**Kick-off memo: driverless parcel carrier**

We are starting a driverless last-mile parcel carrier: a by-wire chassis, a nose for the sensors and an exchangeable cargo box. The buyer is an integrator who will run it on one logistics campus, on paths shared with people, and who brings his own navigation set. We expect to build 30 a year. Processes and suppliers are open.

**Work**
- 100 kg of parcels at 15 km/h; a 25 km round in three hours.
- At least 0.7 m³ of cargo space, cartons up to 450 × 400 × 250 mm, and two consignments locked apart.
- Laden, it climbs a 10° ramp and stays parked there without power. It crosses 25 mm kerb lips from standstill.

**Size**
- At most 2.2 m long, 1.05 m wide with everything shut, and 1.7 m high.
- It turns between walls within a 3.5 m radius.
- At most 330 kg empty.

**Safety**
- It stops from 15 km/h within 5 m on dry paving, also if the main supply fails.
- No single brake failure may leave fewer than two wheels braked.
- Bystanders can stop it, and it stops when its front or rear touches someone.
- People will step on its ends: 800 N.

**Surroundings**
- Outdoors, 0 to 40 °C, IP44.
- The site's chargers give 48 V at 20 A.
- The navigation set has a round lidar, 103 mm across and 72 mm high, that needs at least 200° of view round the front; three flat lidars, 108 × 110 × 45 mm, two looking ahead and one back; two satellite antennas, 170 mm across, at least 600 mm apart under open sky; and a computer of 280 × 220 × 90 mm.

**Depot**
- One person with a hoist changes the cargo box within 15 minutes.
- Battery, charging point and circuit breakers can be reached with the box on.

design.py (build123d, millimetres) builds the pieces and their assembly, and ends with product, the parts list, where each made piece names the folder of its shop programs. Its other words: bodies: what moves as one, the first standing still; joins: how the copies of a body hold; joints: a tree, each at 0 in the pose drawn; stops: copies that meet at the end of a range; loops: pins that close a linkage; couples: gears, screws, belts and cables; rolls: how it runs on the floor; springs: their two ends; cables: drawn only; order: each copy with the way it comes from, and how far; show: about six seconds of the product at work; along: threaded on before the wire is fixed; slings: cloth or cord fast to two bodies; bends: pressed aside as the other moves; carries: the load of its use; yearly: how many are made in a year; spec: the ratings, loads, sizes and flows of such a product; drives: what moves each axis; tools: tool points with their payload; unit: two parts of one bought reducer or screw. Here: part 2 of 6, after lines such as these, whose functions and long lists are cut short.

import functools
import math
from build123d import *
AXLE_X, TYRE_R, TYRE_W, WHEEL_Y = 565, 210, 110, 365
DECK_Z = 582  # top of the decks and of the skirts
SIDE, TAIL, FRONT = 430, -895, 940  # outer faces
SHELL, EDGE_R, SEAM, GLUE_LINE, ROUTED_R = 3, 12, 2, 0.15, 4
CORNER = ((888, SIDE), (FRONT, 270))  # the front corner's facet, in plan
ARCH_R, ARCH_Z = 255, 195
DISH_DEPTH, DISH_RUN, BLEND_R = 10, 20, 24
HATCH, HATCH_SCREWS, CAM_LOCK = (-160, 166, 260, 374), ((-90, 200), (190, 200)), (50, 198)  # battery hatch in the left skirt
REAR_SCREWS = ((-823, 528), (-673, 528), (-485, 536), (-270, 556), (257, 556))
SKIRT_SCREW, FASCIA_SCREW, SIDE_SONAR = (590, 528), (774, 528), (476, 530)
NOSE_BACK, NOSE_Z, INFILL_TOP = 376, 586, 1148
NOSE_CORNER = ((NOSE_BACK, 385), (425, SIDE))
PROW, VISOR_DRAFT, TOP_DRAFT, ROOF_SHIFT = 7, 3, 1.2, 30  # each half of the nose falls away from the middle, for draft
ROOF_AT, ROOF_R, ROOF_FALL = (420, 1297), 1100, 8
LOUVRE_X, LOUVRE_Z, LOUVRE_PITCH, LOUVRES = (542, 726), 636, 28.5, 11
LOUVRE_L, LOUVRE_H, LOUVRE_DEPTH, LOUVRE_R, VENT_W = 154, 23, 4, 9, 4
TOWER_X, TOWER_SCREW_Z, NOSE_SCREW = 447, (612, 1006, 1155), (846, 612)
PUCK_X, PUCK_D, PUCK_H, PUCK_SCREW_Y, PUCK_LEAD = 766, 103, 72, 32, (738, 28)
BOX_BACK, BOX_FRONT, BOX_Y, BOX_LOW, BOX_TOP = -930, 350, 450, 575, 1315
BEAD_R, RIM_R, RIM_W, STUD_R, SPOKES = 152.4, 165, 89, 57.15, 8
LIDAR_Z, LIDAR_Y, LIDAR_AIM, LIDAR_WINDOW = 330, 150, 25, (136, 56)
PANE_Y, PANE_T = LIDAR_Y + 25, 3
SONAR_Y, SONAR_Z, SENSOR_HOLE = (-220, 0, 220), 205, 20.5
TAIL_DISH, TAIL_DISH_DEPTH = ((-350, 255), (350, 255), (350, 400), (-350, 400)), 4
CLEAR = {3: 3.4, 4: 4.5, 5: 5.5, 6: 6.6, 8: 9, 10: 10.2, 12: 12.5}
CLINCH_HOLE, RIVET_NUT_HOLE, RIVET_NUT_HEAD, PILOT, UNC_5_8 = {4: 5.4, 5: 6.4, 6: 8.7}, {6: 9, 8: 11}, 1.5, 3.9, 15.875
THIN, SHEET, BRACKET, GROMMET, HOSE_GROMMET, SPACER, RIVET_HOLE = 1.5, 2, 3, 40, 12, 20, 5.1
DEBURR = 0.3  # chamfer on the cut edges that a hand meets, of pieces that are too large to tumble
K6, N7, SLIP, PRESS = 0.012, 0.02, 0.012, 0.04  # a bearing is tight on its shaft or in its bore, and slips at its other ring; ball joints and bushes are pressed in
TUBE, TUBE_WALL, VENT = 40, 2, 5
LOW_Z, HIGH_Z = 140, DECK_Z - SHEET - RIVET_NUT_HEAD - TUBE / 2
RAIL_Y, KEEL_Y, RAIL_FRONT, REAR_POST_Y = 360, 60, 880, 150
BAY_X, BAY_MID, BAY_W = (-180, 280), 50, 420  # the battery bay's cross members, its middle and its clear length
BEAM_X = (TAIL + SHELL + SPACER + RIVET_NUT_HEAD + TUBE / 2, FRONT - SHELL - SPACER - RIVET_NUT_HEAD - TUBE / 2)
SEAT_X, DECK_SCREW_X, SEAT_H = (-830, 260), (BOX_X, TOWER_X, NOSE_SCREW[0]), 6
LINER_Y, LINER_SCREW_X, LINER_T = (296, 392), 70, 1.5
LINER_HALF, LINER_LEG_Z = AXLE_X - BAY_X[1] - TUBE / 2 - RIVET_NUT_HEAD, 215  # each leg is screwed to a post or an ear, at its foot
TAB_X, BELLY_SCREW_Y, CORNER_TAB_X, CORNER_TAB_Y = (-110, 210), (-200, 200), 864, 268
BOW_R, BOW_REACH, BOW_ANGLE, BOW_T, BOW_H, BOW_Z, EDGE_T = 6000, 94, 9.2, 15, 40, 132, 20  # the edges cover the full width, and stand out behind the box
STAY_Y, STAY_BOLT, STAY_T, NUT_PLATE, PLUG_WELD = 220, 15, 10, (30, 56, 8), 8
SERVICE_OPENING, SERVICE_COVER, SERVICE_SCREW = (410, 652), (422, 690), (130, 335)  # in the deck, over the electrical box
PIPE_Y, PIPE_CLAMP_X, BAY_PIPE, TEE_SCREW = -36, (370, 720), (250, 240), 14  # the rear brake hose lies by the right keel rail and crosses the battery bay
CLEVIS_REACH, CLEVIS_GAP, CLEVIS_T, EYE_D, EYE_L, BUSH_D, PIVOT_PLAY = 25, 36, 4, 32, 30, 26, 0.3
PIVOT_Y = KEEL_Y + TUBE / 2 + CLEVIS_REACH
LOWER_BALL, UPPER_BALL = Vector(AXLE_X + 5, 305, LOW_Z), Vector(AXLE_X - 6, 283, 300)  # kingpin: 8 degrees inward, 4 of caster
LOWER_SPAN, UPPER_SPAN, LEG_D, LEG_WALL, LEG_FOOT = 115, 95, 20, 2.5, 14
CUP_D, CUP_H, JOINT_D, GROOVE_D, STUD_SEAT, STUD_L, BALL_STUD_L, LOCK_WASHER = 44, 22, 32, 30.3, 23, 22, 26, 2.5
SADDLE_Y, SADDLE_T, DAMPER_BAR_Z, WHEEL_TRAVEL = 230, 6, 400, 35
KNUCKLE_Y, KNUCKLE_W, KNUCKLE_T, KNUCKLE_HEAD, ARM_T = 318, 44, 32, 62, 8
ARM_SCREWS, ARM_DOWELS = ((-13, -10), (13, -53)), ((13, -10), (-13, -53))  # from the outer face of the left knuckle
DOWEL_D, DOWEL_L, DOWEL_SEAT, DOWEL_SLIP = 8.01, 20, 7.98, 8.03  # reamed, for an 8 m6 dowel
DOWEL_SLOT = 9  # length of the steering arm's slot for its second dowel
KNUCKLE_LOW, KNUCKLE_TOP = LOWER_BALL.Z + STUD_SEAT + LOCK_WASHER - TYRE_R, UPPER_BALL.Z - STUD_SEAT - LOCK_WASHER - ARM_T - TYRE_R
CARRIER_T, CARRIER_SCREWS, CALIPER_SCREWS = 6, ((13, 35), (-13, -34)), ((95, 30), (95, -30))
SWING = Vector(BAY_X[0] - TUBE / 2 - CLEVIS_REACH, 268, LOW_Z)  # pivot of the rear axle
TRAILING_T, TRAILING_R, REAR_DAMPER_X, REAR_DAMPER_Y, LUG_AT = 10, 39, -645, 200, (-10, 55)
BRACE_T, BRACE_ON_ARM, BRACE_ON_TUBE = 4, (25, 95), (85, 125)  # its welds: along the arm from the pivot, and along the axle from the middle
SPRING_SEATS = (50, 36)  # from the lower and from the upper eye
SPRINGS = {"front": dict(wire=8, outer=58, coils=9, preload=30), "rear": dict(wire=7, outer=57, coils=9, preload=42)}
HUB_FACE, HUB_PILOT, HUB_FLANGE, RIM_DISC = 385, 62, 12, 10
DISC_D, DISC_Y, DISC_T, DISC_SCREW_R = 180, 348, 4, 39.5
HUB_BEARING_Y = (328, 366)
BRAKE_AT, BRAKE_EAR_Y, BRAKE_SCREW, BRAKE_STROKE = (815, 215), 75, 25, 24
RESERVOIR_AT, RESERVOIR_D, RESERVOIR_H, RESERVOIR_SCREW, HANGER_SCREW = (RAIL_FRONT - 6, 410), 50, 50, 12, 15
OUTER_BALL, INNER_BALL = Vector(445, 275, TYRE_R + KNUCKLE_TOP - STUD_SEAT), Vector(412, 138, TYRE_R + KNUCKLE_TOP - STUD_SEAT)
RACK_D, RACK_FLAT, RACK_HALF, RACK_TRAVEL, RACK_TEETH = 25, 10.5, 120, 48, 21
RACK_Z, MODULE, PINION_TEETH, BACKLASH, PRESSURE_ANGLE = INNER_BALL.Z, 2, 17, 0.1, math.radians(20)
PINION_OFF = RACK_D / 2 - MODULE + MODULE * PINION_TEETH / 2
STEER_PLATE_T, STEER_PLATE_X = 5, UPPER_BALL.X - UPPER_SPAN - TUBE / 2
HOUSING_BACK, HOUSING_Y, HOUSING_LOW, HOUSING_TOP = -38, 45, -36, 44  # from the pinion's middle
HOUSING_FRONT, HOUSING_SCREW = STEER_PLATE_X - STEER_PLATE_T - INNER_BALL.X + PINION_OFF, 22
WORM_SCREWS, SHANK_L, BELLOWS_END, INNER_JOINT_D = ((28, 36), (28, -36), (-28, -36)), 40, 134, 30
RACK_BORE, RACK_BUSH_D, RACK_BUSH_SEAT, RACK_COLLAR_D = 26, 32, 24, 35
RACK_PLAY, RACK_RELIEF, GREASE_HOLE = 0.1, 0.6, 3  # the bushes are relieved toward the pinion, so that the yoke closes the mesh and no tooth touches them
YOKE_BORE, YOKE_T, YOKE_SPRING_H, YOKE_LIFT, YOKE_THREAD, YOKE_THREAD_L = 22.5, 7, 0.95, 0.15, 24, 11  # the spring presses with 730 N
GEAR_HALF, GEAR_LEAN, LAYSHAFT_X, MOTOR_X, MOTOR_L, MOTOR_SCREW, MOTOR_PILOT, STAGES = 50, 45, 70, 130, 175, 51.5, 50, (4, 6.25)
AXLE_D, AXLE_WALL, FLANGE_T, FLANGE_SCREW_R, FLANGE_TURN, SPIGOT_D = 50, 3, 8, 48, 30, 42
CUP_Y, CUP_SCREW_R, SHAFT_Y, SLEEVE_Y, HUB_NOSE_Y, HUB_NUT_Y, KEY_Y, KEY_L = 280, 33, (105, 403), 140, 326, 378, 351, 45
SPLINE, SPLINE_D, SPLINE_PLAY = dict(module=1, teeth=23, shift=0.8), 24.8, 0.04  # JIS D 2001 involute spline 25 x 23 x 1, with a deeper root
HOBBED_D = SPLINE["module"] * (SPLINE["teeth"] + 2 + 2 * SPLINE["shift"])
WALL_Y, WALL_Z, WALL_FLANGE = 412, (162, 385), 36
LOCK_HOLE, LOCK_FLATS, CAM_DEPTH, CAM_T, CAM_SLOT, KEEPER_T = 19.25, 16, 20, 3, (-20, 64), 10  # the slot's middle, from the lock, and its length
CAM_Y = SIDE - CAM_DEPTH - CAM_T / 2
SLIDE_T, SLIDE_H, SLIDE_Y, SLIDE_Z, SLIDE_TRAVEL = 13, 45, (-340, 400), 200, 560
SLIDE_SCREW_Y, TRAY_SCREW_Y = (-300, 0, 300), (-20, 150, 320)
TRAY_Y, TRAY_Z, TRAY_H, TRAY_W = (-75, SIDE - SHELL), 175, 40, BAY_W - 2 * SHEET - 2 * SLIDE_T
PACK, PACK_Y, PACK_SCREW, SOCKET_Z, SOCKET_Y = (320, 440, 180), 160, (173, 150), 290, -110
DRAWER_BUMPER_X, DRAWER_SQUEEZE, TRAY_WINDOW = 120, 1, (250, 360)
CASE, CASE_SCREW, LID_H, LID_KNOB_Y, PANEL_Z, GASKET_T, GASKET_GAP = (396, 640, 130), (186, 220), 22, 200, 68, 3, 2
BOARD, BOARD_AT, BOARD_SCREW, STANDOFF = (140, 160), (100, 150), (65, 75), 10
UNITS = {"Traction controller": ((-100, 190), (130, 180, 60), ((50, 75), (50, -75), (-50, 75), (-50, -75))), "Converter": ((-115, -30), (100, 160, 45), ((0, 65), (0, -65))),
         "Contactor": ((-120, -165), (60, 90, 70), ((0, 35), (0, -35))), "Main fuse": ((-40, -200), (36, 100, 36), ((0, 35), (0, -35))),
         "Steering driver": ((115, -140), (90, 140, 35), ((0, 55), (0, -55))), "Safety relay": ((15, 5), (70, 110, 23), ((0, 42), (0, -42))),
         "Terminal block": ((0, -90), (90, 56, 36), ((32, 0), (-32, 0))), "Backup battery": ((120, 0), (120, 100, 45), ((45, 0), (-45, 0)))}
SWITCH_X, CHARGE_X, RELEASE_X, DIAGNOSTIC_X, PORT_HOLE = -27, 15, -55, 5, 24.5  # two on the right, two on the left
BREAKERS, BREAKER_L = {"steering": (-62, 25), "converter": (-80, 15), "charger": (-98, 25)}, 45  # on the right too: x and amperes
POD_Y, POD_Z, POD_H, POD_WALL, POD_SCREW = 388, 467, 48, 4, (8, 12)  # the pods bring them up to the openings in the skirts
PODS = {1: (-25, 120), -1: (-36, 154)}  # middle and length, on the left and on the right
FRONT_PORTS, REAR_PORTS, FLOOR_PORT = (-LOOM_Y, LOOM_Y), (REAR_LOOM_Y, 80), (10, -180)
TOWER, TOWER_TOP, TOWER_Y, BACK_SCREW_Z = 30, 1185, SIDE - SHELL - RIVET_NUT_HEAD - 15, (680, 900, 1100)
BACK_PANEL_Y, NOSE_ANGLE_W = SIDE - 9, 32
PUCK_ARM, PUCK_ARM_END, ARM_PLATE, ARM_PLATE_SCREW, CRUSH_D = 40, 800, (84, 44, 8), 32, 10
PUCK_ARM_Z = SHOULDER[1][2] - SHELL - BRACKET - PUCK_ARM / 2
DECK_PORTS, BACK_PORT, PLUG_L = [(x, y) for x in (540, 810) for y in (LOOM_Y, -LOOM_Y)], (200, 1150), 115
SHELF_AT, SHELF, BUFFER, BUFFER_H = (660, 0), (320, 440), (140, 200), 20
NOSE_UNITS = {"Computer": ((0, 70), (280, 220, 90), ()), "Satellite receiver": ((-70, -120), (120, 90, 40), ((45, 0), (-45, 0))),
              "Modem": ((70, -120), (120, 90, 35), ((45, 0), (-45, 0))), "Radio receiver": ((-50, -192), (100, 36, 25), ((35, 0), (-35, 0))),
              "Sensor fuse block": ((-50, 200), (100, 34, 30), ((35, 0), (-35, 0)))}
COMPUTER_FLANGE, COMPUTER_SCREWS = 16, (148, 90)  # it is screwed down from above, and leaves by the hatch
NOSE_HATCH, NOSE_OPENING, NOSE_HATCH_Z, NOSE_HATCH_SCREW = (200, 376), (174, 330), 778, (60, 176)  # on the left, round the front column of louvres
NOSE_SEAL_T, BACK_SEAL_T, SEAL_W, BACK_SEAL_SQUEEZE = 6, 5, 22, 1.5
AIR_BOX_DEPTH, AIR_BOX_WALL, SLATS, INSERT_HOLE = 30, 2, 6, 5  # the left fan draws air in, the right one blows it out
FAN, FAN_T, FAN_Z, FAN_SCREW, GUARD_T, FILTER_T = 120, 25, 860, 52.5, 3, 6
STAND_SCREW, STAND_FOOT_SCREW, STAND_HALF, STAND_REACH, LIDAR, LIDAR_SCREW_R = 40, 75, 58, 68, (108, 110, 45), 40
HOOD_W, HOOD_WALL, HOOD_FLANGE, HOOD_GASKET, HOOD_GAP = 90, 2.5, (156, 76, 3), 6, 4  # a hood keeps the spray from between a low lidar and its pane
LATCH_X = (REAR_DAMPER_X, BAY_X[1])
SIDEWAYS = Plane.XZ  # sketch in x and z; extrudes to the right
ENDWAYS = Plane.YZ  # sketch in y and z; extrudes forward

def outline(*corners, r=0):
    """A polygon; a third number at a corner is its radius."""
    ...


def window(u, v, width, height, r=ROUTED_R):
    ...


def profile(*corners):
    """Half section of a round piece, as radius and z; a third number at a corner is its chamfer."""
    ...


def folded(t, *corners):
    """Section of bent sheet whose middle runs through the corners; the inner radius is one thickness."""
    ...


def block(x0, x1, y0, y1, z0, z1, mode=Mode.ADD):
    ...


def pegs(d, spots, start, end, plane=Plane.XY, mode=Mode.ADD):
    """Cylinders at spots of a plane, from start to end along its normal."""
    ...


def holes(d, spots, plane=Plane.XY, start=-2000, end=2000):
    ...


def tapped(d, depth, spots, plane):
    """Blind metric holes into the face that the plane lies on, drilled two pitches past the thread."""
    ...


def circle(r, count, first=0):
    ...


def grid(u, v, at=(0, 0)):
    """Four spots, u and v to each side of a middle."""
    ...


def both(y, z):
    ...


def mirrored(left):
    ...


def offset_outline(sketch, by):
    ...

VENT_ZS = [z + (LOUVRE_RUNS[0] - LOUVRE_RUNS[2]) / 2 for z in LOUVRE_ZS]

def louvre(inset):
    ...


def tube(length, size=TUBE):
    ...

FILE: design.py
def make_clevis():
    """About its pin, which lies along y; the back is at -x."""
    half, back = (CLEVIS_GAP + CLEVIS_T) / 2, CLEVIS_T / 2 - CLEVIS_REACH
    with BuildPart() as part:
        extrude(folded(CLEVIS_T, (14, half), (back, half), (back, -half), (14, -half)), 15, both=True)
        extrude(SIDEWAYS * outline((-40, -15), (14, -15, 10), (14, 15, 10), (-40, 15)), 40, both=True, mode=Mode.INTERSECT)
        holes(CLEAR[10], [(0, 0)], SIDEWAYS)
    return part.part


def make_bay_wall():
    """Its outer face is at x = 0, its flange points along +x."""
    t = SHEET / 2
    with BuildPart() as part:
        extrude(SIDEWAYS * folded(SHEET, (t, WALL_Z[0]), (t, WALL_Z[1] - t), (WALL_FLANGE, WALL_Z[1] - t)), WALL_Y, both=True)
        holes(CLEAR[5], [(y, SLIDE_Z) for y in SLIDE_SCREW_Y], ENDWAYS)
        holes(HOSE_GROMMET, both(*BAY_PIPE), ENDWAYS)
        holes(PILOT, [(0, BAY_PIPE[1] + TEE_SCREW)], ENDWAYS)
        holes(CLINCH_HOLE[5], [(BAY_W / 2 - CASE_SCREW[0], way * CASE_SCREW[1]) for way in (1, -1)])
    return part.part


def make_lock_keeper():
    """It lies on the left bay rail, close under the tray; two rubber bumpers press the cam against its outer bar. x = 0 is the lock."""
    (x, length), bar = CAM_SLOT, CAM_Y + CAM_T / 2
    with BuildPart() as part:
        extrude(outline((x - length / 2 - 10, RAIL_Y), (x + length / 2 + 10, RAIL_Y), (x + length / 2 + 10, bar + 10), (x - length / 2 - 10, bar + 10), r=5), KEEPER_T)
        extrude(window(x, bar - 6, length, 12, 2), KEEPER_T, mode=Mode.SUBTRACT)
    return part.part


def make_socket_bar():
    t = SHEET / 2
    with BuildPart() as part:
        extrude(ENDWAYS * folded(SHEET, (-25, 40), (-t, 40), (-t, -40), (-25, -40)), BAY_W / 2 - SHEET, both=True)
        extrude(SIDEWAYS * window(0, 0, 61, 27, 2), 10, both=True, mode=Mode.SUBTRACT)
        holes(CLINCH_HOLE[5], both(42, 0), SIDEWAYS)
        holes(RIVET_NUT_HOLE[8], both(DRAWER_BUMPER_X, 0), SIDEWAYS)
    return part.part


def make_steering_plate():
    with BuildPart() as part:
        extrude(window(0, 0, 2 * KEEL_Y + 10, 80, 6), STEER_PLATE_T)
        holes(CLEAR[8], grid(HOUSING_SCREW, HOUSING_SCREW))
        holes(YOKE_THREAD + 2, [(0, 0)])
    return part.part


def make_brake_bracket():
    y, high = BRAKE_EAR_Y - BRACKET / 2, BRAKE_AT[1] - LOW_Z - TUBE / 2
    with BuildPart() as part:
        extrude(ENDWAYS * folded(BRACKET, (-y, high + 24), (-y, BRACKET / 2), (y, BRACKET / 2), (y, high + 24)), 42, both=True)
        holes(24, [(0, high)], SIDEWAYS)
        holes(CLEAR[6], both(BRAKE_SCREW, high), SIDEWAYS)
    return part.part


def make_brake_tie_bar():
    """Two of them take the cylinder's thrust off the bracket's ears; M6 in both ends."""
    half = BRAKE_EAR_Y - BRACKET
    with BuildPart() as part:
        pegs(14, [(0, 0)], -half, half)
        for way in (1, -1):
            tapped(6, 12, [(0, 0)], Plane((0, 0, way * half), z_dir=(0, 0, way)))
    return part.part


def make_reservoir_hanger():
    """It hangs under the front cross member; the reservoir's back and underside are x = 0 and z = 0."""
    t, top = SHEET / 2, HIGH_Z - TUBE / 2 - RESERVOIR_AT[1]
    with BuildPart() as part:
        extrude(SIDEWAYS * folded(SHEET, (-t, 5), (-t, top - t), (-26, top - t)), 25, both=True)
        holes(CLEAR[5], both(RESERVOIR_SCREW, RESERVOIR_H / 2), ENDWAYS)
        holes(CLEAR[5], [(RAIL_FRONT - TUBE / 2 - RESERVOIR_AT[0], way * HANGER_SCREW) for way in (1, -1)])
    return part.part


def make_belly_plate(deburr=DEBURR):
    with BuildPart() as part:
        extrude(window(0, 0, BAY_W + 2 * TUBE, 2 * RAIL_Y + TUBE, 10), THIN)
        if deburr:
            chamfer(part.edges().filter_by(Plane.XY), deburr)
        holes(CLEAR[5], grid((BAY_W + TUBE) / 2, BELLY_SCREW_Y[1]) + grid(TAB_X[1] - BAY_MID, RAIL_Y))
    return part.part


def make_skirt_tab():
    """Its top face is at z = 0."""
    t, y = SHEET / 2, SIDE - SHELL - SHEET / 2 - RAIL_Y
    with BuildPart() as part:
        extrude(ENDWAYS * folded(SHEET, (-15, -t), (y - 18, -t), (y, 17), (y, 44)), 30, both=True)
        holes(CLEAR[5], [(0, 0)])
    return part.part


def make_left_corner_tab():
    """It holds the skirt's front corner, from under the impact beam; its screw is at the origin."""
    t, x, y = SHEET / 2, CORNER_TAB_X - BEAM_X[1], SIDE - SHELL - SHEET / 2 - CORNER_TAB_Y
    with BuildPart() as part:
        extrude(ENDWAYS * folded(SHEET, (-14, -t), (y - 18, -t), (y, 17), (y, 57)), 60, both=True)
        extrude(outline((-15, -14, 5), (15, -14, 5), (15, 30, 20), (x + 11, y - 34, 20), (x + 11, y + 5), (x - 11, y + 5), (x - 11, y - 40, 20), (-15, 20, 20)), 70, both=True, mode=Mode.INTERSECT)
        holes(CLEAR[5], [(0, 0)])
    return part.part


def make_right_corner_tab():
    return mirrored(make_left_corner_tab())


def make_arch_liner():
    """Its top face is at z = 0."""
    t, x, drop = LINER_T / 2, LINER_HALF - LINER_T / 2, HIGH_Z - TUBE / 2 - ARCH_Z
    with BuildPart() as part:
        extrude(SIDEWAYS.offset(RAIL_Y - LINER_Y[0]) * folded(LINER_T, (-x, -drop), (-x, -170), (-120, -t), (120, -t), (x, -170), (x, -drop)), LINER_Y[0] - LINER_Y[1])
        holes(CLEAR[5], both(LINER_SCREW_X, 0))
        holes(CLEAR[6], [(0, LINER_LEG_Z - HIGH_Z + TUBE / 2)], ENDWAYS)
    return part.part


REAR_DECK_Y, FRONT_DECK_Y, DECK_FLANGE = SIDE - DISH_DEPTH - SHELL, SIDE - SHELL, 67


def deck_section(y):
    t = SHEET / 2
    return ENDWAYS * folded(SHEET, (t - y, -DECK_FLANGE), (t - y, -t), (y - t, -t), (y - t, -DECK_FLANGE))


def make_rear_deck():
    """Its top face is at z = 0."""
    with BuildPart() as part:
        extrude(deck_section(REAR_DECK_Y).moved(Pos(TAIL + 35, 0, 0)), BOX_FRONT - TAIL - 35)
        holes(CLEAR[8], [(x, way * RAIL_Y) for x in (*SEAT_X, DECK_SCREW_X[0]) for way in (1, -1)] + [(x, 0) for x in LATCH_X])
        holes(CLINCH_HOLE[6], [(x, z - DECK_Z) for x, z in REAR_SCREWS], SIDEWAYS)
        extrude(window(BAY_MID, 0, *SERVICE_OPENING, 8), -SHEET, mode=Mode.SUBTRACT)
        holes(CLINCH_HOLE[5], grid(*SERVICE_SCREW, (BAY_MID, 0)))
    return part.part


def make_service_cover():
    with BuildPart() as part:
        extrude(window(0, 0, *SERVICE_COVER, 40), THIN)
        holes(CLEAR[5], grid(*SERVICE_SCREW))
    return part.part


BUFFERS = grid(*BUFFER, SHELF_AT)


def make_front_deck():
    y, x0, x1 = FRONT_DECK_Y - 3 * SHEET, SIDE_SONAR[0] + 30, CORNER[0][0] - 14
    half = [(BOX_FRONT + SEAM, y - 36), (NOSE_CORNER[1][0], y), (x1 + 6, y), (FRONT - 8, CORNER[1][1] - 2)]
    with BuildPart() as part:
        extrude(outline(*half, *[(u, -v) for u, v in half[::-1]]), -SHEET)
        extrude(deck_section(FRONT_DECK_Y).moved(Pos(x0, 0, 0)), x1 - x0)
        holes(CLEAR[8], [(x, way * RAIL_Y) for x in DECK_SCREW_X[1:] for way in (1, -1)])
        holes(CLINCH_HOLE[6], [(x, z - DECK_Z) for x, z in (SKIRT_SCREW, FASCIA_SCREW)], SIDEWAYS)
        holes(CLINCH_HOLE[6], BUFFERS)
        holes(40.4, DECK_PORTS[:2])
        holes(25.3, DECK_PORTS[2:])
    return part.part


def swept(section):
    """Sweeps a section in x and z along the bumper's arc; the arc's crown is at the origin."""
    start = (SIDEWAYS * section).rotate(Axis((-BOW_R, 0, 0), (0, 0, 1)), -BOW_ANGLE / 2)
    revolve(start, Axis((-BOW_R, 0, 0), (0, 0, 1)), BOW_ANGLE)


def make_bumper_bow():
    with BuildSketch() as section:
        RectangleRounded(BOW_T, BOW_H, 1.5 * TUBE_WALL)
        RectangleRounded(BOW_T - 2 * TUBE_WALL, BOW_H - 2 * TUBE_WALL, 0.5 * TUBE_WALL, mode=Mode.SUBTRACT)
    with BuildPart() as part:
        swept(section.sketch)
    return part.part


def make_bumper_stay():
    """From the beam's inner edge to the back of the bow; it lies flat under the beam's whole width."""
    with BuildPart() as part:
        extrude(outline((-TUBE / 2, -28, 6), (BOW_REACH, -22), (BOW_REACH, 22), (-TUBE / 2, 28, 6)), STAY_T)
        pegs(2 * BOW_R - BOW_T, [(BOW_REACH - BOW_R, -STAY_Y)], 0, STAY_T, mode=Mode.INTERSECT)
        holes(CLEAR[8], [(0, STAY_BOLT), (0, -STAY_BOLT)])
    return part.part


# Suspension
def weld_boss(bore, outside, length, chamfer_, stock):
    """Its bore is finished after welding, and has so much stock a side until then."""
    r, z = bore / 2 - stock, length / 2
    with BuildPart() as part:
        revolve(profile((r, -z, chamfer_ + stock), (outside / 2, -z, 0.5), (outside / 2, z, 0.5), (r, z, chamfer_ + stock)), Axis.Z)
    return part.part


def make_pivot_eye(stock=0):
    return weld_boss(BUSH_D, EYE_D, EYE_L, 0.8, stock)


def make_joint_cup(stock=0):
    return weld_boss(JOINT_D, CUP_D, CUP_H, 0.5, stock)


def leg_notches(ball, span):
    """A leg runs along x from its foot by the eye to the ball. Gives its length, and the eye's axis as it lies there."""
    reach = ball.Y - PIVOT_Y - LEG_FOOT
    length = math.hypot(span, reach)
    along, across = Vector(reach, -span) / length, Vector(span, reach) / length
    return length, Plane(along * -LEG_FOOT, z_dir=across)


def leg(ball, span):
    length, eye = leg_notches(ball, span)
    with BuildPart() as part:
        pegs(LEG_D, [(0, 0)], -8, length - 12, ENDWAYS)
        holes(LEG_D - 2 * LEG_WALL, [(0, 0)], ENDWAYS)
        holes(EYE_D, [(0, 0)], eye, -40, 40)
        holes(CUP_D, [(length, 0)])
    return part.part


def make_lower_leg():
    return leg(LOWER_BALL, LOWER_SPAN)


def make_upper_leg():
    return leg(UPPER_BALL, UPPER_SPAN)


def make_damper_saddle():
    def side(y):
        return LOWER_SPAN * (LOWER_BALL.Y - SADDLE_Y - y) / (LOWER_BALL.Y - PIVOT_Y - LEG_FOOT) + 5, y

    with BuildPart() as part:
        extrude(outline(side(-22), side(22), (-side(22)[0], 22), (-side(-22)[0], -22), r=3), SADDLE_T)
    return part.part


def knuckle_side(way):
    inner, top_inner = -KNUCKLE_T, -KNUCKLE_HEAD
    side = [(0, KNUCKLE_LOW, 2), (0, KNUCKLE_TOP, 2), (top_inner, KNUCKLE_TOP, 2), (top_inner, 30, 6), (inner, 23, 8), (inner, KNUCKLE_LOW, 5)]
    return ENDWAYS * outline(*[(way * y, z, r) for y, z, r in side])


def knuckle(way):
    """The origin is where the stub axle leaves the outer face; way is 1 on the left."""
    with BuildPart() as part:
        extrude(knuckle_side(way), KNUCKLE_W / 2, both=True)
        holes(20, [(0, 0)], SIDEWAYS)
        tapped(12, BALL_STUD_L - LOCK_WASHER + 1, [(0, 0)], Plane((LOWER_BALL.X - AXLE_X, way * (LOWER_BALL.Y - KNUCKLE_Y), KNUCKLE_LOW), z_dir=(0, 0, -1)))
        tapped(12, BALL_STUD_L - LOCK_WASHER - ARM_T + 1, [(UPPER_BALL.X - AXLE_X, way * (UPPER_BALL.Y - KNUCKLE_Y))], Plane.XY.offset(KNUCKLE_TOP))
        tapped(8, 14, [(x, way * y) for x, y in ARM_SCREWS], Plane.XY.offset(KNUCKLE_TOP))
        holes(DOWEL_SEAT, [(x, way * y) for x, y in ARM_DOWELS], start=KNUCKLE_TOP + ARM_T - DOWEL_L - 1)
        for x, z in CARRIER_SCREWS:
            tapped(6, 12, [(0, 0)], Plane((x, 0, z), z_dir=(0, way, 0)))
    return part.part


def make_left_knuckle():
    return knuckle(1)


def make_right_knuckle():
    return knuckle(-1)


def dowel_slot(stock=0):
    """It points at the first dowel, so that it takes up their distance and still bears the steering torque on its flanks."""
    hole, slot = map(Vector, ARM_DOWELS)
    with BuildSketch() as sketch:
        with Locations(slot):
            SlotOverall(DOWEL_SLOT - 2 * stock, DOWEL_SLIP - 2 * stock, rotation=math.degrees(math.atan2(hole.Y - slot.Y, hole.X - slot.X)))
    return sketch.sketch


def make_steering_arm(dowelled=True):
    stud, tip = [(p.X - AXLE_X, p.Y - KNUCKLE_Y) for p in (UPPER_BALL, OUTER_BALL)]
    with BuildPart() as part:
        extrude(outline((26, 0, 6), (-30, 0, 10), (-60, tip[1] + 16, 30), (tip[0] - 15, tip[1] + 14, 12), (tip[0] - 15, tip[1] - 14, 12), (-20, -KNUCKLE_HEAD - 4, 30), (26, -KNUCKLE_HEAD - 4, 10)), ARM_T)
        holes(CLEAR[12], [stud, tip])
        holes(CLEAR[8], ARM_SCREWS)
        if dowelled:
            holes(DOWEL_SLIP, ARM_DOWELS[:1])
            extrude(dowel_slot(), ARM_T, mode=Mode.SUBTRACT)
    return part.part


def make_stub_axle():
    """z = 0 is the knuckle's outer face; both ends are M16, and the shank is pressed in."""
    collar, seat, end = HUB_BEARING_Y[0] - KNUCKLE_Y, HUB_BEARING_Y[1] + 15 - KNUCKLE_Y - 1, HUB_BEARING_Y[1] + 40 - KNUCKLE_Y
    shank, tail = 1 - KNUCKLE_T, -KNUCKLE_T - 25
    with BuildPart() as part:
        revolve(profile((0, tail), (8, tail, 1.5), (8, shank - 4), (6.5, shank - 4), (6.5, shank), (10.015, shank, 0.5), (10.015, CARRIER_T), (16.5, CARRIER_T), (16.5, collar),
                        (12.5, collar), (12.5, seat, 0.8), (6.5, seat), (6.5, seat + 4), (8, seat + 4), (8, end, 1.5), (0, end)), Axis.Z)
    return part.part


def make_bearing_spacer():
    with BuildPart() as part:
        length = HUB_BEARING_Y[1] - HUB_BEARING_Y[0] - 15
        revolve(profile((12.6, 0, 0.3), (16, 0, 0.3), (16, length, 0.3), (12.6, length, 0.3)), Axis.Z)
    return part.part


def carrier_ear():
    x, z = CALIPER_SCREWS[0]
    return [(x + 14, -z - 13, 12), (x + 14, z + 13, 12)]


def make_front_caliper_carrier():
    with BuildPart() as part:
        extrude(outline((4, 47, 10), (-24, 12, 20), (-24, -44, 8), (0, -44, 10), (40, -24, 30), *carrier_ear()), CARRIER_T)
        holes(20.2, [(0, 0)])
        holes(CLEAR[6], CARRIER_SCREWS)
        holes(CLEAR[8], CALIPER_SCREWS)
    return part.part


def make_rear_caliper_carrier():
    """It also keeps the axle bearing in its seat."""
    with BuildPart() as part:
        extrude(outline((-41, 41, 32), (-41, -41, 32), *carrier_ear()), CARRIER_T)
        holes(46, [(0, 0)])
        holes(CLEAR[6], circle(CUP_SCREW_R, 4, 45))
        holes(CLEAR[8], CALIPER_SCREWS)
    return part.part


def hub_outside():
    """From the disc's seat to the pilot; z = 0 is the face that the wheel bears on."""
    step = DISC_Y + DISC_T - HUB_FACE
    return [(HUB_PILOT / 2, step), (47, step, 0.5), (47, -HUB_FLANGE), (70, -HUB_FLANGE, 1), (70, 0, 1), (HUB_PILOT / 2, 0), (HUB_PILOT / 2, 6, 1)]


def hub_holes():
    holes(13, circle(STUD_R, 4))
    tapped(6, 10, circle(DISC_SCREW_R, 4, 45), Plane((0, 0, DISC_Y + DISC_T - HUB_FACE), x_dir=(1, 0, 0), z_dir=(0, 0, -1)))


def make_front_hub():
    """Two seats for 6205 bearings."""
    r, (back, outer) = (52 - N7) / 2, [y - HUB_FACE for y in HUB_BEARING_Y]
    with BuildPart() as part:
        revolve(profile((HUB_PILOT / 2, back, 1), *hub_outside(), (r, 6, 0.8), (r, outer), (23, outer), (23, back + 15), (r, back + 15), (r, back, 0.8)), Axis.Z)
        hub_holes()
    return part.part


def make_rear_hub():
    nose, seat = HUB_NOSE_Y - HUB_FACE, HUB_NUT_Y - HUB_FACE
    with BuildPart() as part:
        revolve(profile((24, nose, 0.5), (24, nose + 10), (HUB_PILOT / 2, nose + 10, 1), *hub_outside(), (21, 6, 0.5), (21, seat), (12.5, seat, 0.5), (12.5, nose, 0.5)), Axis.Z)
        block(0, 15.8, -4, 4, nose, seat, Mode.SUBTRACT)  # DIN 6885 keyway
        hub_holes()
    return part.part


def make_hub_spacer():
    with BuildPart() as part:
        length = HUB_NOSE_Y - KNUCKLE_Y
        revolve(profile((12.55, 0, 0.3), (16.5, 0, 0.3), (16.5, length, 0.3), (12.55, length, 0.3)), Axis.Z)
    return part.part


def make_brake_disc():
    with BuildPart() as part:
        pegs(DISC_D, [(0, 0)], 0, DISC_T)
        holes(HUB_PILOT + 0.3, [(0, 0)])
        holes(CLEAR[6], circle(DISC_SCREW_R, 4, 45))
        holes(6, circle(78, 12) + circle(83, 12, 15))
    return part.part


def make_axle_tube():
    with BuildPart() as part:
        pegs(AXLE_D, [(0, 0)], 0, CUP_Y - GEAR_HALF - FLANGE_T)
        holes(AXLE_D - 2 * AXLE_WALL, [(0, 0)])
    return part.part


def make_axle_flange(stock=0):
    """Its face on the gearbox, z = 0, keeps so much stock, and its bore a quarter of that a side, until they are machined after welding."""
    with BuildPart() as part:
        pegs(2 * FLANGE_SCREW_R + 26, [(0, 0)], -stock, FLANGE_T)
        holes(SPIGOT_D - stock / 2, [(0, 0)])
        if not stock:
            holes(CLEAR[8], circle(FLANGE_SCREW_R, 4, 45))
            holes(DOWEL_SLIP, circle(FLANGE_SCREW_R, 2))
    return part.part


AXLE_SEATS = ((52 + SLIP, -15), (42, -24))  # for a 6205 bearing and a 30 x 42 x 7 seal


def make_axle_end(stock=0):
    """z = 0 is its outer face. The seats are bored after welding, and have so much stock a side until then."""
    (r, floor), (seal, seal_floor), back = *[(d / 2 - stock, z) for d, z in AXLE_SEATS], CUP_Y - KNUCKLE_Y
    with BuildPart() as part:
        revolve(profile((r, 0, 0.8 + stock), (40, 0, 1), (40, -24, 2), (AXLE_D / 2 + 4, -24), (AXLE_D / 2 + 4, back, 1), (17, back, 0.5), (17, seal_floor), (seal, seal_floor), (seal, floor, 0.5 + stock), (r, floor)), Axis.Z)
        tapped(6, 12, circle(CUP_SCREW_R, 4, 45), Plane.XY)
    return part.part


def make_damper_lug():
    with BuildPart() as part:
        with BuildSketch():
            Circle(AXLE_D / 2 + 8)
            add(outline((-31, 0), (12, 0), (LUG_AT[0] + 12, LUG_AT[1] + 14, 11), (LUG_AT[0] - 14, LUG_AT[1] + 14, 11)))
        extrude(amount=CLEVIS_T)
        holes(AXLE_D + 0.3, [(0, 0)])
        holes(10.5, [LUG_AT])
    return part.part


TRAILING_L, TRAILING_RISE = math.hypot(SWING.X + AXLE_X, SWING.Z - TYRE_R), math.degrees(math.atan2(TYRE_R - SWING.Z, SWING.X + AXLE_X))


def make_trailing_arm():
    """From the pivot along x to the axle."""
    with BuildPart() as part:
        with BuildSketch(Plane.XY.offset(-TRAILING_T / 2)):
            add(outline((0, -12), (TRAILING_L, -TRAILING_R), (TRAILING_L, TRAILING_R), (0, 12)))
            with Locations((TRAILING_L, 0)):
                Circle(TRAILING_R)
        extrude(amount=TRAILING_T)
        holes(EYE_D, [(0, 0)])
        holes(AXLE_D + 0.3, [(TRAILING_L, 0)])
        (x, y), = circle(FLANGE_SCREW_R, 1, GEAR_LEAN - FLANGE_TURN - 45 + TRAILING_RISE)
        holes(14, [(TRAILING_L - x, y)])  # for the driver, to a screw of the flange
    return part.part


def make_axle_brace():
    """It makes a triangle with trailing arm and axle tube, and takes the side force as a pull or a push. x runs along the arm's inner face, y inward."""
    (near, far), tube_x = BRACE_ON_ARM, TRAILING_L - AXLE_D / 2
    inner, outer = [SWING.Y - TRAILING_T / 2 - y for y in BRACE_ON_TUBE]
    with BuildPart() as part:
        extrude(outline((near, 0), (far, 0), (tube_x, outer), (tube_x, inner), (near, 5)), BRACE_T / 2, both=True)
    return part.part


def tooth_gaps(module, teeth, shift=0, backlash=0, depth=1.25):
    """All the gaps of an involute wheel that has a tooth along +x."""
    pitch = module * teeth / 2
    base, root = pitch * math.cos(PRESSURE_ANGLE), pitch + (shift - depth) * module
    half, low = (math.pi / 4 - shift * math.tan(PRESSURE_ANGLE)) * module + backlash / 2, max(base, root + 0.25 * module)

    def flank(r, way):
        def involute(at):
            return math.tan(pressure := math.acos(min(base / at, 1))) - pressure

        turn = math.pi / teeth - way * (half / pitch + involute(r) - involute(pitch))
        return r * math.cos(turn), r * math.sin(turn)

    radii = [low + k * (pitch + 1.2 * module - low) / 5 for k in range(6)]
    with BuildSketch() as gap:
        with BuildLine():
            for way in (1, -1):
                Spline(*[flank(r, way) for r in radii])
                Line(flank(root, way), flank(low, way))
            RadiusArc(flank(root, -1), flank(root, 1), root)
            Line(flank(radii[-1], 1), flank(radii[-1], -1))
        make_face()
    with BuildSketch() as gaps:
        with PolarLocations(0, teeth):
            add(gap.sketch)
    return gaps.sketch


def half_shaft_blank(tips=SPLINE_D):
    """The spline is hobbed with full tips, which are turned down afterwards."""
    (inner, tip), shoulder, neck, seat, run_out = SHAFT_Y, KNUCKLE_Y + AXLE_SEATS[0][1], HUB_NUT_Y - 1, (25 + K6) / 2, SLEEVE_Y + 14
    return profile((0, inner), (tips / 2, inner, 1 + (tips - SPLINE_D) / 2), (tips / 2, SLEEVE_Y), (10.5, SLEEVE_Y), (10.5, run_out), (HOBBED_D / 2, run_out), (15, run_out + 2), (15, shoulder, 0.5),
                   (seat, shoulder), (seat, KNUCKLE_Y), (12.49, KNUCKLE_Y + 1), (12.49, neck, 0.5), (6.5, neck), (6.5, neck + 4), (8, neck + 4), (8, tip, 1.5), (0, tip))


def make_half_shaft():
    """z is the distance from the vehicle's middle. The inner end is splined, the tip is M16."""
    with BuildPart() as part:
        revolve(half_shaft_blank(), Axis.Z)
        extrude(Plane.XY.offset(SHAFT_Y[0]) * tooth_gaps(**SPLINE, backlash=SPLINE_PLAY), SLEEVE_Y - SHAFT_Y[0], mode=Mode.SUBTRACT)
        with BuildSketch(ENDWAYS.offset(8.5)):  # DIN 6885 keyway
            with Locations((0, KEY_Y)):
                SlotOverall(KEY_L, 8, rotation=90)
        extrude(amount=10, mode=Mode.SUBTRACT)
    return part.part


def swung(point, pivot, angle):
    """A point, turned about a pivot in their plane."""
    return pivot + (point - pivot).rotate(Axis.Z, angle)


FRONT_EYES = (Vector(LOWER_BALL.X, SADDLE_Y, LOW_Z + LEG_D / 2 + SADDLE_T + CLEVIS_REACH), Vector(LOWER_BALL.X, PIVOT_Y, DAMPER_BAR_Z))
REAR_EYES = (Vector(LUG_AT[0] - AXLE_X, REAR_DAMPER_Y, TYRE_R + LUG_AT[1]), Vector(REAR_DAMPER_X, REAR_DAMPER_Y, HIGH_Z - TUBE / 2 - CLEVIS_REACH))
FRONT_SWING = round(math.degrees(math.asin(WHEEL_TRAVEL / (LOWER_BALL.Y - PIVOT_Y))))
REAR_SWING = round(math.degrees(math.asin(WHEEL_TRAVEL / (SWING.X + AXLE_X))))


def damper_lengths(end):
    """Between the eyes: closed, at ride height, open."""
    if end == "front":
        (low, high), pivot, angle = [Vector(p.Y, p.Z) for p in FRONT_EYES], Vector(PIVOT_Y, LOW_Z), FRONT_SWING
    else:
        (low, high), pivot, angle = [Vector(p.X, p.Z) for p in REAR_EYES], Vector(SWING.X, SWING.Z), REAR_SWING
    return sorted((swung(low, pivot, a) - high).length for a in (-angle, 0, angle))


def spring_length(end):
    return damper_lengths(end)[1] - sum(SPRING_SEATS)


def coil(end):
    with BuildPart() as part:
        pegs(SPRINGS[end]["outer"], [(0, 0)], 0, spring_length(end))
        holes(SPRINGS[end]["outer"] - 2 * SPRINGS[end]["wire"], [(0, 0)])
    return part.part


def make_front_spring():
    return coil("front")


def make_rear_spring():
    return coil("rear")


# Steering
TOOTH, FLANK_SLOPE, RACK_FLAT_HALF = math.pi * MODULE, math.tan(PRESSURE_ANGLE), RACK_TRAVEL + 14


def make_rack():
    """Along y, with its teeth toward -x and a gap in the middle. The yoke bears on the flat at its back, and keeps it from rolling."""
    line, half = MODULE - RACK_D / 2, TOOTH / 4 + BACKLASH / 4
    gap = [(line - 2 * MODULE, half + 2 * MODULE * FLANK_SLOPE), (line + 1.25 * MODULE, half - 1.25 * MODULE * FLANK_SLOPE)]
    with BuildPart() as part:
        pegs(RACK_D, [(0, 0)], -RACK_HALF, RACK_HALF, SIDEWAYS)
        with BuildSketch():
            with GridLocations(0, TOOTH, 1, RACK_TEETH):
                add(outline(*gap, *[(x, -y) for x, y in gap[::-1]]))
        extrude(amount=RACK_D, both=True, mode=Mode.SUBTRACT)
        block(RACK_FLAT, RACK_D, -RACK_FLAT_HALF, RACK_FLAT_HALF, -RACK_D, RACK_D, Mode.SUBTRACT)
        for way in (1, -1):
            tapped(12, 18, [(0, 0)], Plane((0, way * RACK_HALF, 0), z_dir=(0, way, 0)))
    return part.part


PINION_FACE, PINION_LOW, PINION_HIGH, PINION_KEY = 14, -29, HOUSING_TOP - 12, HOUSING_TOP + 36

def pinion_blank(stock=0):
    """The two bearing seats have so much stock a side until they are ground."""
    tip, end = MODULE * (PINION_TEETH + 2) / 2, HOUSING_TOP + 56
    low, high = (15 - SLIP) / 2 + stock, (20 + K6) / 2 + stock
    return profile((0, PINION_LOW), (low, PINION_LOW, 0.8 + stock), (low, PINION_LOW + 9), (10, PINION_LOW + 9), (10, -PINION_FACE), (tip, -PINION_FACE), (tip, PINION_FACE), (12.5, PINION_FACE),
                   (12.5, PINION_HIGH), (high, PINION_HIGH), (high, HOUSING_TOP, 0.8 + stock), (6.98, HOUSING_TOP), (6.98, end, 0.8), (0, end))


def make_pinion():
    """A tooth points along +x."""
    with BuildPart() as part:
        revolve(pinion_blank(), Axis.Z)
        extrude(tooth_gaps(MODULE, PINION_TEETH, backlash=BACKLASH / 2), PINION_FACE, both=True, mode=Mode.SUBTRACT)
        with BuildSketch(ENDWAYS.offset(4)):  # DIN 6885 keyway
            with Locations((0, PINION_KEY)):
                SlotOverall(25, 5, rotation=90)
        extrude(amount=10, mode=Mode.SUBTRACT)
    return part.part


HOUSING_BORES = ((42 + SLIP, PINION_HIGH), (40, PINION_LOW + 9), (32 - N7, PINION_LOW), (26, PINION_LOW - 0.5))  # from the top: 6004, chamber, 6002, relief


def housing_outline():
    return outline((HOUSING_BACK, -HOUSING_Y, 8), (HOUSING_FRONT, -HOUSING_Y, 3), (HOUSING_FRONT, HOUSING_Y, 3), (HOUSING_BACK + 30, HOUSING_Y, 8), (HOUSING_BACK, 15, 12))


def make_steering_housing():
    """About the pinion's middle."""
    with BuildPart() as part:
        extrude(Plane.XY.offset(HOUSING_LOW) * housing_outline(), HOUSING_TOP - HOUSING_LOW)
        for d, floor in HOUSING_BORES:
            holes(d, [(0, 0)], start=floor)
        holes(RACK_BORE, [(PINION_OFF, 0)], SIDEWAYS)
        for way in (1, -1):
            holes(RACK_BUSH_D, [(PINION_OFF, 0)], SIDEWAYS, way * (HOUSING_Y - RACK_BUSH_SEAT), way * HOUSING_Y)
        holes(YOKE_BORE, [(0, 0)], ENDWAYS, start=PINION_OFF)
        holes(YOKE_THREAD, [(0, 0)], ENDWAYS, start=HOUSING_FRONT - YOKE_THREAD_L)  # M24 x 1.5
        tapped(6, 14, WORM_SCREWS, Plane.XY.offset(HOUSING_TOP))
        tapped(8, 17, grid(HOUSING_SCREW, HOUSING_SCREW), ENDWAYS.offset(HOUSING_FRONT))
    return part.part


RACK_BUSH_END = RACK_HALF - RACK_TRAVEL - HOUSING_Y


def rack_bush_blank():
    r, bore = (RACK_BUSH_D + PRESS) / 2, (RACK_D + RACK_PLAY) / 2
    return profile((bore, 1 - RACK_BUSH_SEAT, 0.3), (r, 1 - RACK_BUSH_SEAT, 0.8), (r, 0), (RACK_COLLAR_D / 2, 0), (RACK_COLLAR_D / 2, RACK_BUSH_END, 0.8), (bore, RACK_BUSH_END, 0.3))


def make_rack_bush():
    """z = 0 is the housing's face. The collar's end is the lock stop: the inner joint meets it. It is pressed in with the grease hole, +x, toward the teeth."""
    with BuildPart() as part:
        revolve(rack_bush_blank(), Axis.Z)
        holes(RACK_D + RACK_PLAY, [(RACK_RELIEF, 0)])
        holes(GREASE_HOLE, [(0, RACK_BUSH_END / 2)], ENDWAYS, start=0)
    return part.part


def make_rack_yoke():
    """Its spigot centres the spring, and meets the plug when the rack lifts."""
    r, top = YOKE_BORE / 2 - 0.05, YOKE_T + YOKE_SPRING_H - YOKE_LIFT
    with BuildPart() as part:
        revolve(profile((0, 0), (r, 0, 0.5), (r, YOKE_T, 0.3), (5, YOKE_T), (5, top), (0, top)), Axis.Z)
    return part.part


TIE_ROD_L = (OUTER_BALL - INNER_BALL).length


def make_tie_rod():
    """M12 at both ends, left-hand at -z, so that a tommy bar in the cross hole sets the toe."""
    end = round(TIE_ROD_L / 2 - SHANK_L + 16)
    half = [(0, end), (6, end, 1.2), (6, 19), (4.8, 19), (4.8, 15), (8, 15, 1)]
    with BuildPart() as part:
        revolve(profile(*half, *[(r, -z, *c) for r, z, *c in half[::-1]]), Axis.Z)
        holes(6, [(0, 0)], SIDEWAYS)
    return part.part


# Trays and brackets
def pan(length, width, height):
    """An open tray of SHEET about the middle of its underside, with relieved corners."""
    t, x, y = SHEET / 2, length / 2, width / 2
    extrude(SIDEWAYS * folded(SHEET, (t - x, height), (t - x, t), (x - t, t), (x - t, height)), y - 3 * SHEET, both=True)
    extrude(ENDWAYS * folded(SHEET, (t - y, height), (t - y, t), (y - t, t), (y - t, height)), x - 3 * SHEET, both=True)


TRAY_MID = sum(TRAY_Y) / 2


def make_battery_tray():
    with BuildPart() as part:
        pan(TRAY_W, TRAY_Y[1] - TRAY_Y[0], TRAY_H)
        holes(CLEAR[5], [(y - TRAY_MID, SLIDE_Z - TRAY_Z) for y in TRAY_SCREW_Y], ENDWAYS)
        holes(CLINCH_HOLE[6], [(x - BAY_MID, z - TRAY_Z) for x, z in HATCH_SCREWS], SIDEWAYS, end=0)
        with BuildSketch(SIDEWAYS):  # double-D hole of a 19 mm cam lock
            with Locations((CAM_LOCK[0] - BAY_MID, CAM_LOCK[1] - TRAY_Z)):
                Circle(LOCK_HOLE / 2)
                Rectangle(LOCK_FLATS + 0.2, 2 * LOCK_HOLE, mode=Mode.INTERSECT)
        extrude(amount=-500, mode=Mode.SUBTRACT)
        extrude(window(0, PACK_Y - TRAY_MID, *TRAY_WINDOW, 30), SHEET, mode=Mode.SUBTRACT)
        extrude(window(CAM_LOCK[0] + CAM_SLOT[0] - BAY_MID, CAM_Y - TRAY_MID, CAM_SLOT[1], CAM_T + 1, 1), SHEET, mode=Mode.SUBTRACT)  # backs the cam up
        holes(CLINCH_HOLE[6], grid(*PACK_SCREW, (0, PACK_Y - TRAY_MID)))
    return part.part


def unit_screws(units):
    return [(x + u, y + v) for (x, y), _, spots in units.values() for u, v in spots]


POD_SCREWS = {way: grid(length / 2 + POD_SCREW[0], POD_SCREW[1], (x, POD_Z)) for way, (x, length) in PODS.items()}
POD_CHAMBERS = {-1: (PODS[-1][0], PODS[-1][1] - 2 * POD_WALL), 1: (DIAGNOSTIC_X, PODS[1][1] / 2 - 2 * POD_WALL)}  # middle and length
POD_PORTS = {-1: (SWITCH_X, CHARGE_X), 1: (RELEASE_X, DIAGNOSTIC_X)}


def make_electrical_case():
    with BuildPart() as part:
        pan(*CASE)
        holes(CLEAR[5], unit_screws(UNITS) + grid(*CASE_SCREW))
        holes(4.2, grid(*BOARD_SCREW, BOARD_AT))
        holes(40.4, [FLOOR_PORT])
        holes(40.4, [(y, PANEL_Z) for y in FRONT_PORTS], ENDWAYS, start=0)
        holes(40.4, [(y, PANEL_Z) for y in REAR_PORTS], ENDWAYS, end=0)
        for way, (x, length) in POD_CHAMBERS.items():
            holes(CLINCH_HOLE[5], [(u - BAY_MID, z - WALL_Z[1]) for u, z in POD_SCREWS[way]], SIDEWAYS, 0, -way * 400)
            extrude(SIDEWAYS * window(x - BAY_MID, POD_Z - WALL_Z[1], length - 8, 30, 8), -way * 400, mode=Mode.SUBTRACT)
    return part.part


def service_pod(way):
    """Drawn on the left. Its chamber opens into the case; on the left a second one, open to the rear, takes the brake release."""
    (middle, length), wall, (x, room) = PODS[way], SIDEWAYS.offset(-CASE[1] / 2), POD_CHAMBERS[way]
    deep, inside = POD_Y - CASE[1] / 2, POD_H - 2 * POD_WALL
    with BuildPart() as part:
        extrude(wall * window(middle, POD_Z, length, POD_H, 8), -deep)
        extrude(wall * window(middle, POD_Z, length + 4 * POD_SCREW[0], POD_H, 8), -POD_WALL)
        extrude(wall * window(x, POD_Z, room, inside), POD_WALL - deep, mode=Mode.SUBTRACT)
        if way > 0:
            block(middle - length, middle, CASE[1] / 2 + POD_WALL, POD_Y - POD_WALL, POD_Z - inside / 2, POD_Z + inside / 2, Mode.SUBTRACT)
        else:
            holes(10.3, [(u, POD_Z) for u, _ in BREAKERS.values()], SIDEWAYS, -POD_Y, POD_WALL - POD_Y)
        holes(PORT_HOLE, [(u, POD_Z) for u in POD_PORTS[way]], SIDEWAYS, -POD_Y, POD_WALL - POD_Y)
        holes(CLEAR[5], POD_SCREWS[way], SIDEWAYS)
    return part.part


def make_left_pod():
    return service_pod(1)


def make_right_pod():
    return mirrored(service_pod(-1))


def make_case_corner():
    """It closes the gap between two walls of the case; it is bedded in sealant, which also fills the corner reliefs of case and lid."""
    with BuildPart() as part:
        extrude(outline((0, 0), (20, 0), (20, SHEET), (SHEET, SHEET), (SHEET, 20), (0, 20)), CASE[2])
    return part.part


def make_electrical_lid():
    with BuildPart() as part:
        pan(CASE[0] + 4 * SHEET + 1, CASE[1] + 4 * SHEET + 1, LID_H + SHEET)
        holes(CLEAR[5], grid(*CASE_SCREW) + [(0, LID_KNOB_Y), (0, -LID_KNOB_Y)])
    return part.part


def make_lid_gasket():
    with BuildPart() as part:
        extrude(window(0, 0, CASE[0] + 2 * SHEET, CASE[1] + 2 * SHEET, 1), GASKET_T)
        extrude(window(0, 0, CASE[0] - 12, CASE[1] - 12, 3), GASKET_T, mode=Mode.SUBTRACT)
    return part.part


def make_chassis_board():
    with BuildPart() as part:
        extrude(window(0, 0, *BOARD, 3), 1.6)
        holes(3.2, grid(*BOARD_SCREW))
    return part.part


STAND_TOP, STAND_BACK, STAND_FOOT_Z = LIDAR_Z - LIDAR[2] / 2 - LOW_Z, TUBE / 2 + RIVET_NUT_HEAD, TUBE / 2 + RIVET_NUT_HEAD


def make_lidar_stand():
    """Its back bears on the beam at x = 0, between its two screws. Three sets of holes aim a lidar left, right or straight on."""
    t = BRACKET / 2
    with BuildPart() as part:
        extrude(SIDEWAYS * folded(BRACKET, (t, -16), (t, STAND_TOP - t), (-STAND_REACH - 55, STAND_TOP - t)), STAND_HALF, both=True)
        holes(CLEAR[6], both(STAND_SCREW, 0), ENDWAYS)
        holes(30, [(0, SONAR_Z - LOW_Z)], ENDWAYS)
        holes(CLEAR[5], [(x - STAND_REACH, y) for aim in (-LIDAR_AIM, 0, LIDAR_AIM) for x, y in circle(LIDAR_SCREW_R, 4, 45 + aim)])
    return part.part


def make_stand_foot():
    """It is welded to the stand's back, and screwed on top of the beam."""
    with BuildPart() as part:
        extrude(window(-19, 0, 38, 2 * STAND_FOOT_SCREW + 20), BRACKET)
        extrude(window(-38, 0, 44, 76, 8), BRACKET, mode=Mode.SUBTRACT)  # for the driver, to the lidar's screws
        holes(CLEAR[6], [(-STAND_BACK, way * STAND_FOOT_SCREW) for way in (1, -1)])
    return part.part


def make_stand_cheek():
    """A gusset between the stand's foot, back and shelf, in the stand's x and z."""
    low, top = STAND_FOOT_Z + BRACKET, STAND_TOP - BRACKET
    with BuildPart() as part:
        extrude(outline((0, low), (0, top - 5), (-5, top), (-88, top), (-88, top - 8), (-36, low)), SHEET)
    return part.part


# The face of each hood's flange: behind the front panes, which are inside the fascia, and behind the rear cover's dish
HOOD_X = {1: FRONT - SHELL - PANE_T - HOOD_GAP, -1: TAIL + TAIL_DISH_DEPTH + SHELL + HOOD_GAP}


def lidar_hood(middle, aim, mouth):
    """From the face of a lidar, whose middle is given, to a flange whose face is x = 0; mouth is the two sides there."""
    lens, (width, height, thick) = Vector(middle) + Vector(LIDAR[0] / 2, 0).rotate(Axis.Z, aim), HOOD_FLANGE

    def plan(inset):
        across = Vector(0, HOOD_W / 2 - inset).rotate(Axis.Z, aim)
        return outline(tuple(lens - across)[:2], (0, mouth[0] + inset), (0, mouth[1] - inset), tuple(lens + across)[:2])

    with BuildPart() as part:
        extrude(plan(0), LIDAR[2] / 2, both=True)
        extrude(ENDWAYS * window(0, 0, width, height, 10), -thick)
        extrude(plan(HOOD_WALL), LIDAR[2] / 2 - HOOD_WALL, both=True, mode=Mode.SUBTRACT)
    return part.part


def make_front_lidar_hood():
    """On the right it is turned over."""
    return lidar_hood((BEAM_X[1] + STAND_BACK - STAND_REACH - HOOD_X[1], LIDAR_Y - PANE_Y), LIDAR_AIM, (-45, 70))


def make_rear_lidar_hood():
    return lidar_hood((HOOD_X[-1] - BEAM_X[0] + STAND_BACK - STAND_REACH, 0), 0, (-62, 62))


def make_hood_gasket():
    with BuildPart() as part:
        extrude(window(0, 0, *HOOD_FLANGE[:2], 10), HOOD_GASKET)
        extrude(window(0, 0, *LIDAR_WINDOW, 4), HOOD_GASKET, mode=Mode.SUBTRACT)
    return part.part


TOWER_L = TOWER_TOP - DECK_Z


def make_tower_post():
    """Its +z face looks outward, its +y face to the front on the left."""
    with BuildPart() as part:
        tube(TOWER_L, TOWER)
        holes(RIVET_NUT_HOLE[6], [(z - DECK_Z - TOWER_L / 2, 0) for z in TOWER_SCREW_Z], start=0)
        holes(PILOT, [(z - DECK_Z - TOWER_L / 2, 0) for z in BACK_SCREW_Z], SIDEWAYS)
    return part.part


def make_tower_bar():
    with BuildPart() as part:
        tube(2 * TOWER_Y - TOWER, TOWER)
        holes(CLEAR[8], both(RAIL_Y, 0), end=0)
        holes(16, both(RAIL_Y, 0), start=0)  # the screw's head goes through, and clamps the lower wall
        holes(CLEAR[6], both(ARM_PLATE_SCREW, 0), SIDEWAYS, start=0)
        holes(CRUSH_D + 0.2, both(ARM_PLATE_SCREW, 0), SIDEWAYS, end=0)
    return part.part


def make_back_panel():
    y = BACK_PANEL_Y
    with BuildPart() as part:
        with BuildSketch():
            with BuildLine():
                Polyline((-y, TOWER_TOP + 2), (-y, NOSE_Z), (y, NOSE_Z), (y, TOWER_TOP + 2))
                ThreePointArc((y, TOWER_TOP + 2), (0, ROOF_AT[1] - 16), (-y, TOWER_TOP + 2))
            make_face()
        extrude(amount=SHEET)
        holes(CLEAR[5], [spot for z in BACK_SCREW_Z for spot in both(TOWER_Y, z)])
        holes(GROMMET, [BACK_PORT])
        holes(CLEAR[6], both(ARM_PLATE_SCREW, PUCK_ARM_Z))
    return part.part


def make_back_seal():
    """It is stuck on the back panel, and wipes the nose's flanks and roof and the deck."""
    x, fall = TOWER_X - TOWER / 2 - SHEET - BACK_SEAL_T / 2, math.radians(ROOF_FALL)
    half, low = SIDE - SHELL + BACK_SEAL_SQUEEZE, DECK_Z - BACK_SEAL_SQUEEZE

    def roof(y):
        sag = ROOF_R - math.sqrt((ROOF_R - SHELL + BACK_SEAL_SQUEEZE) ** 2 - (y + ROOF_SHIFT) ** 2)
        return y, ROOF_AT[1] - (x - ROOF_AT[0]) * math.tan(fall) - sag / math.cos(fall)

    with BuildSketch() as border:
        with BuildLine():
            Polyline((0, low), (half, low), roof(half))
            ThreePointArc(roof(half), roof(half / 2), roof(0))
            mirror(about=Plane.YZ)
        make_face()
        fillet([border.vertices().sort_by_distance(corner)[0] for corner in both(*roof(half))], EDGE_R - SHELL + BACK_SEAL_SQUEEZE)
    inside = offset_outline(border.sketch, -SEAL_W - BACK_SEAL_T)
    with BuildPart() as part:
        extrude(border.sketch, BACK_SEAL_T)
        extrude(inside, BACK_SEAL_T, mode=Mode.SUBTRACT)
        holes(10, [spot for z in BACK_SCREW_Z for spot in both(TOWER_Y, z)])
    return part.part


def make_nose_seal():
    """It is stuck on the deck and lies over the edges of skirts and fascia; the nose's lower edge presses a third into it."""
    half, back = [(BOX_FRONT, SIDE), (*CORNER[0], EDGE_R), (*CORNER[1], EDGE_R)], TOWER_X - TOWER / 2 - SHEET
    border = outline(*half, (FRONT + PROW, 0), *[(x, -y, *r) for x, y, *r in half[::-1]])
    inside = offset_outline(border, -SEAL_W)
    with BuildSketch() as band:
        add(border)
        add([inside, window(back - 100, 0, 200, 1000, 0), window(back, 0, TOWER, 2 * BACK_PANEL_Y, 0), window(NOSE_SCREW[0], 0, NOSE_ANGLE_W, 2 * (SIDE - SHELL), 0)], mode=Mode.SUBTRACT)
        add(window(TOWER_X, 0, TOWER, 2 * TOWER_Y + TOWER, 2 * TUBE_WALL), mode=Mode.SUBTRACT)
    with BuildPart() as part:
        extrude(band.sketch, NOSE_SEAL_T)
    return part.part


def make_computer_shelf():
    with BuildPart() as part:
        extrude(window(0, 0, *SHELF, 12), BRACKET)
        holes(CLEAR[6], grid(*BUFFER))
        holes(CLEAR[5], unit_screws(NOSE_UNITS))
        holes(CLINCH_HOLE[5], grid(*COMPUTER_SCREWS, NOSE_UNITS["Computer"][0]))
    return part.part


def make_air_box():
    """It is bonded behind a column of louvres, so that all their air goes through its fan. Slats keep splashes from the fan, and the sill drains by the lowest vent."""
    wall, t, recess = SIDEWAYS.offset(SHELL - SIDE), AIR_BOX_WALL, louvre(SHELL)
    width, sill, top, rim = NOSE_OPENING[0] - 2 * SEAM, VENT_ZS[0] - VENT_W / 2, NOSE_HATCH_Z + NOSE_OPENING[1] / 2 - SEAM, SIDE - SHELL
    low, back, screws = sill - 2 * t, rim - AIR_BOX_DEPTH, grid(FAN_SCREW, FAN_SCREW, (0, FAN_Z))
    with BuildPart() as part:
        extrude(wall * window(0, (low + top) / 2, width, top - low, 4), AIR_BOX_DEPTH)
        extrude(ENDWAYS * outline((rim, sill), (rim - LOUVRE_DEPTH, sill), (back + t, sill + 3), (back + t, top - t), (rim, top - t)), width / 2 - t, both=True, mode=Mode.SUBTRACT)
        for z in VENT_ZS[-SLATS:]:
            extrude(ENDWAYS * outline((rim - 7, z - 9), (rim - 7, z - 6), (rim - 18, z + 9), (rim - 18, z + 6)), width / 2 - t, both=True)
        pegs(11, screws, AIR_BOX_DEPTH - 10, AIR_BOX_DEPTH, wall)
        holes(INSERT_HOLE, screws, wall, AIR_BOX_DEPTH - 8.5, AIR_BOX_DEPTH)
        holes(FAN - 4, [(0, FAN_Z)], wall, AIR_BOX_DEPTH - t, AIR_BOX_DEPTH)
        with Locations((0, 0, LOUVRE_Z)):
            add(recess, mode=Mode.SUBTRACT)
    return part.part


def make_fan_filter():
    with BuildPart() as part:
        extrude(window(0, 0, FAN + 2, FAN + 2, 6), FILTER_T)
        holes(8, grid(FAN_SCREW, FAN_SCREW))
    return part.part


def make_nose_angle():
    """About the screw in its foot."""
    t, y, z = SHEET / 2, SIDE - SHELL - RAIL_Y - SHEET / 2, NOSE_SCREW[1] - DECK_Z
    with BuildPart() as part:
        extrude(ENDWAYS * folded(SHEET, (-16, t), (y, t), (y, z + 14)), NOSE_ANGLE_W / 2, both=True)
        holes(CLEAR[8], [(0, 0)])
        holes(CLINCH_HOLE[6], [(0, z)], SIDEWAYS)
    return part.part


def make_lidar_doubler():
    with BuildPart() as part:
        pegs(PUCK_D, [(0, 0)], 0, BRACKET)
        holes(CLEAR[5], [(0, PUCK_SCREW_Y), (0, -PUCK_SCREW_Y)])
        holes(10, [(PUCK_LEAD[0] - PUCK_X, PUCK_LEAD[1])])
    return part.part


PUCK_ARM_START = TOWER_X + TOWER / 2 + ARM_PLATE[2]
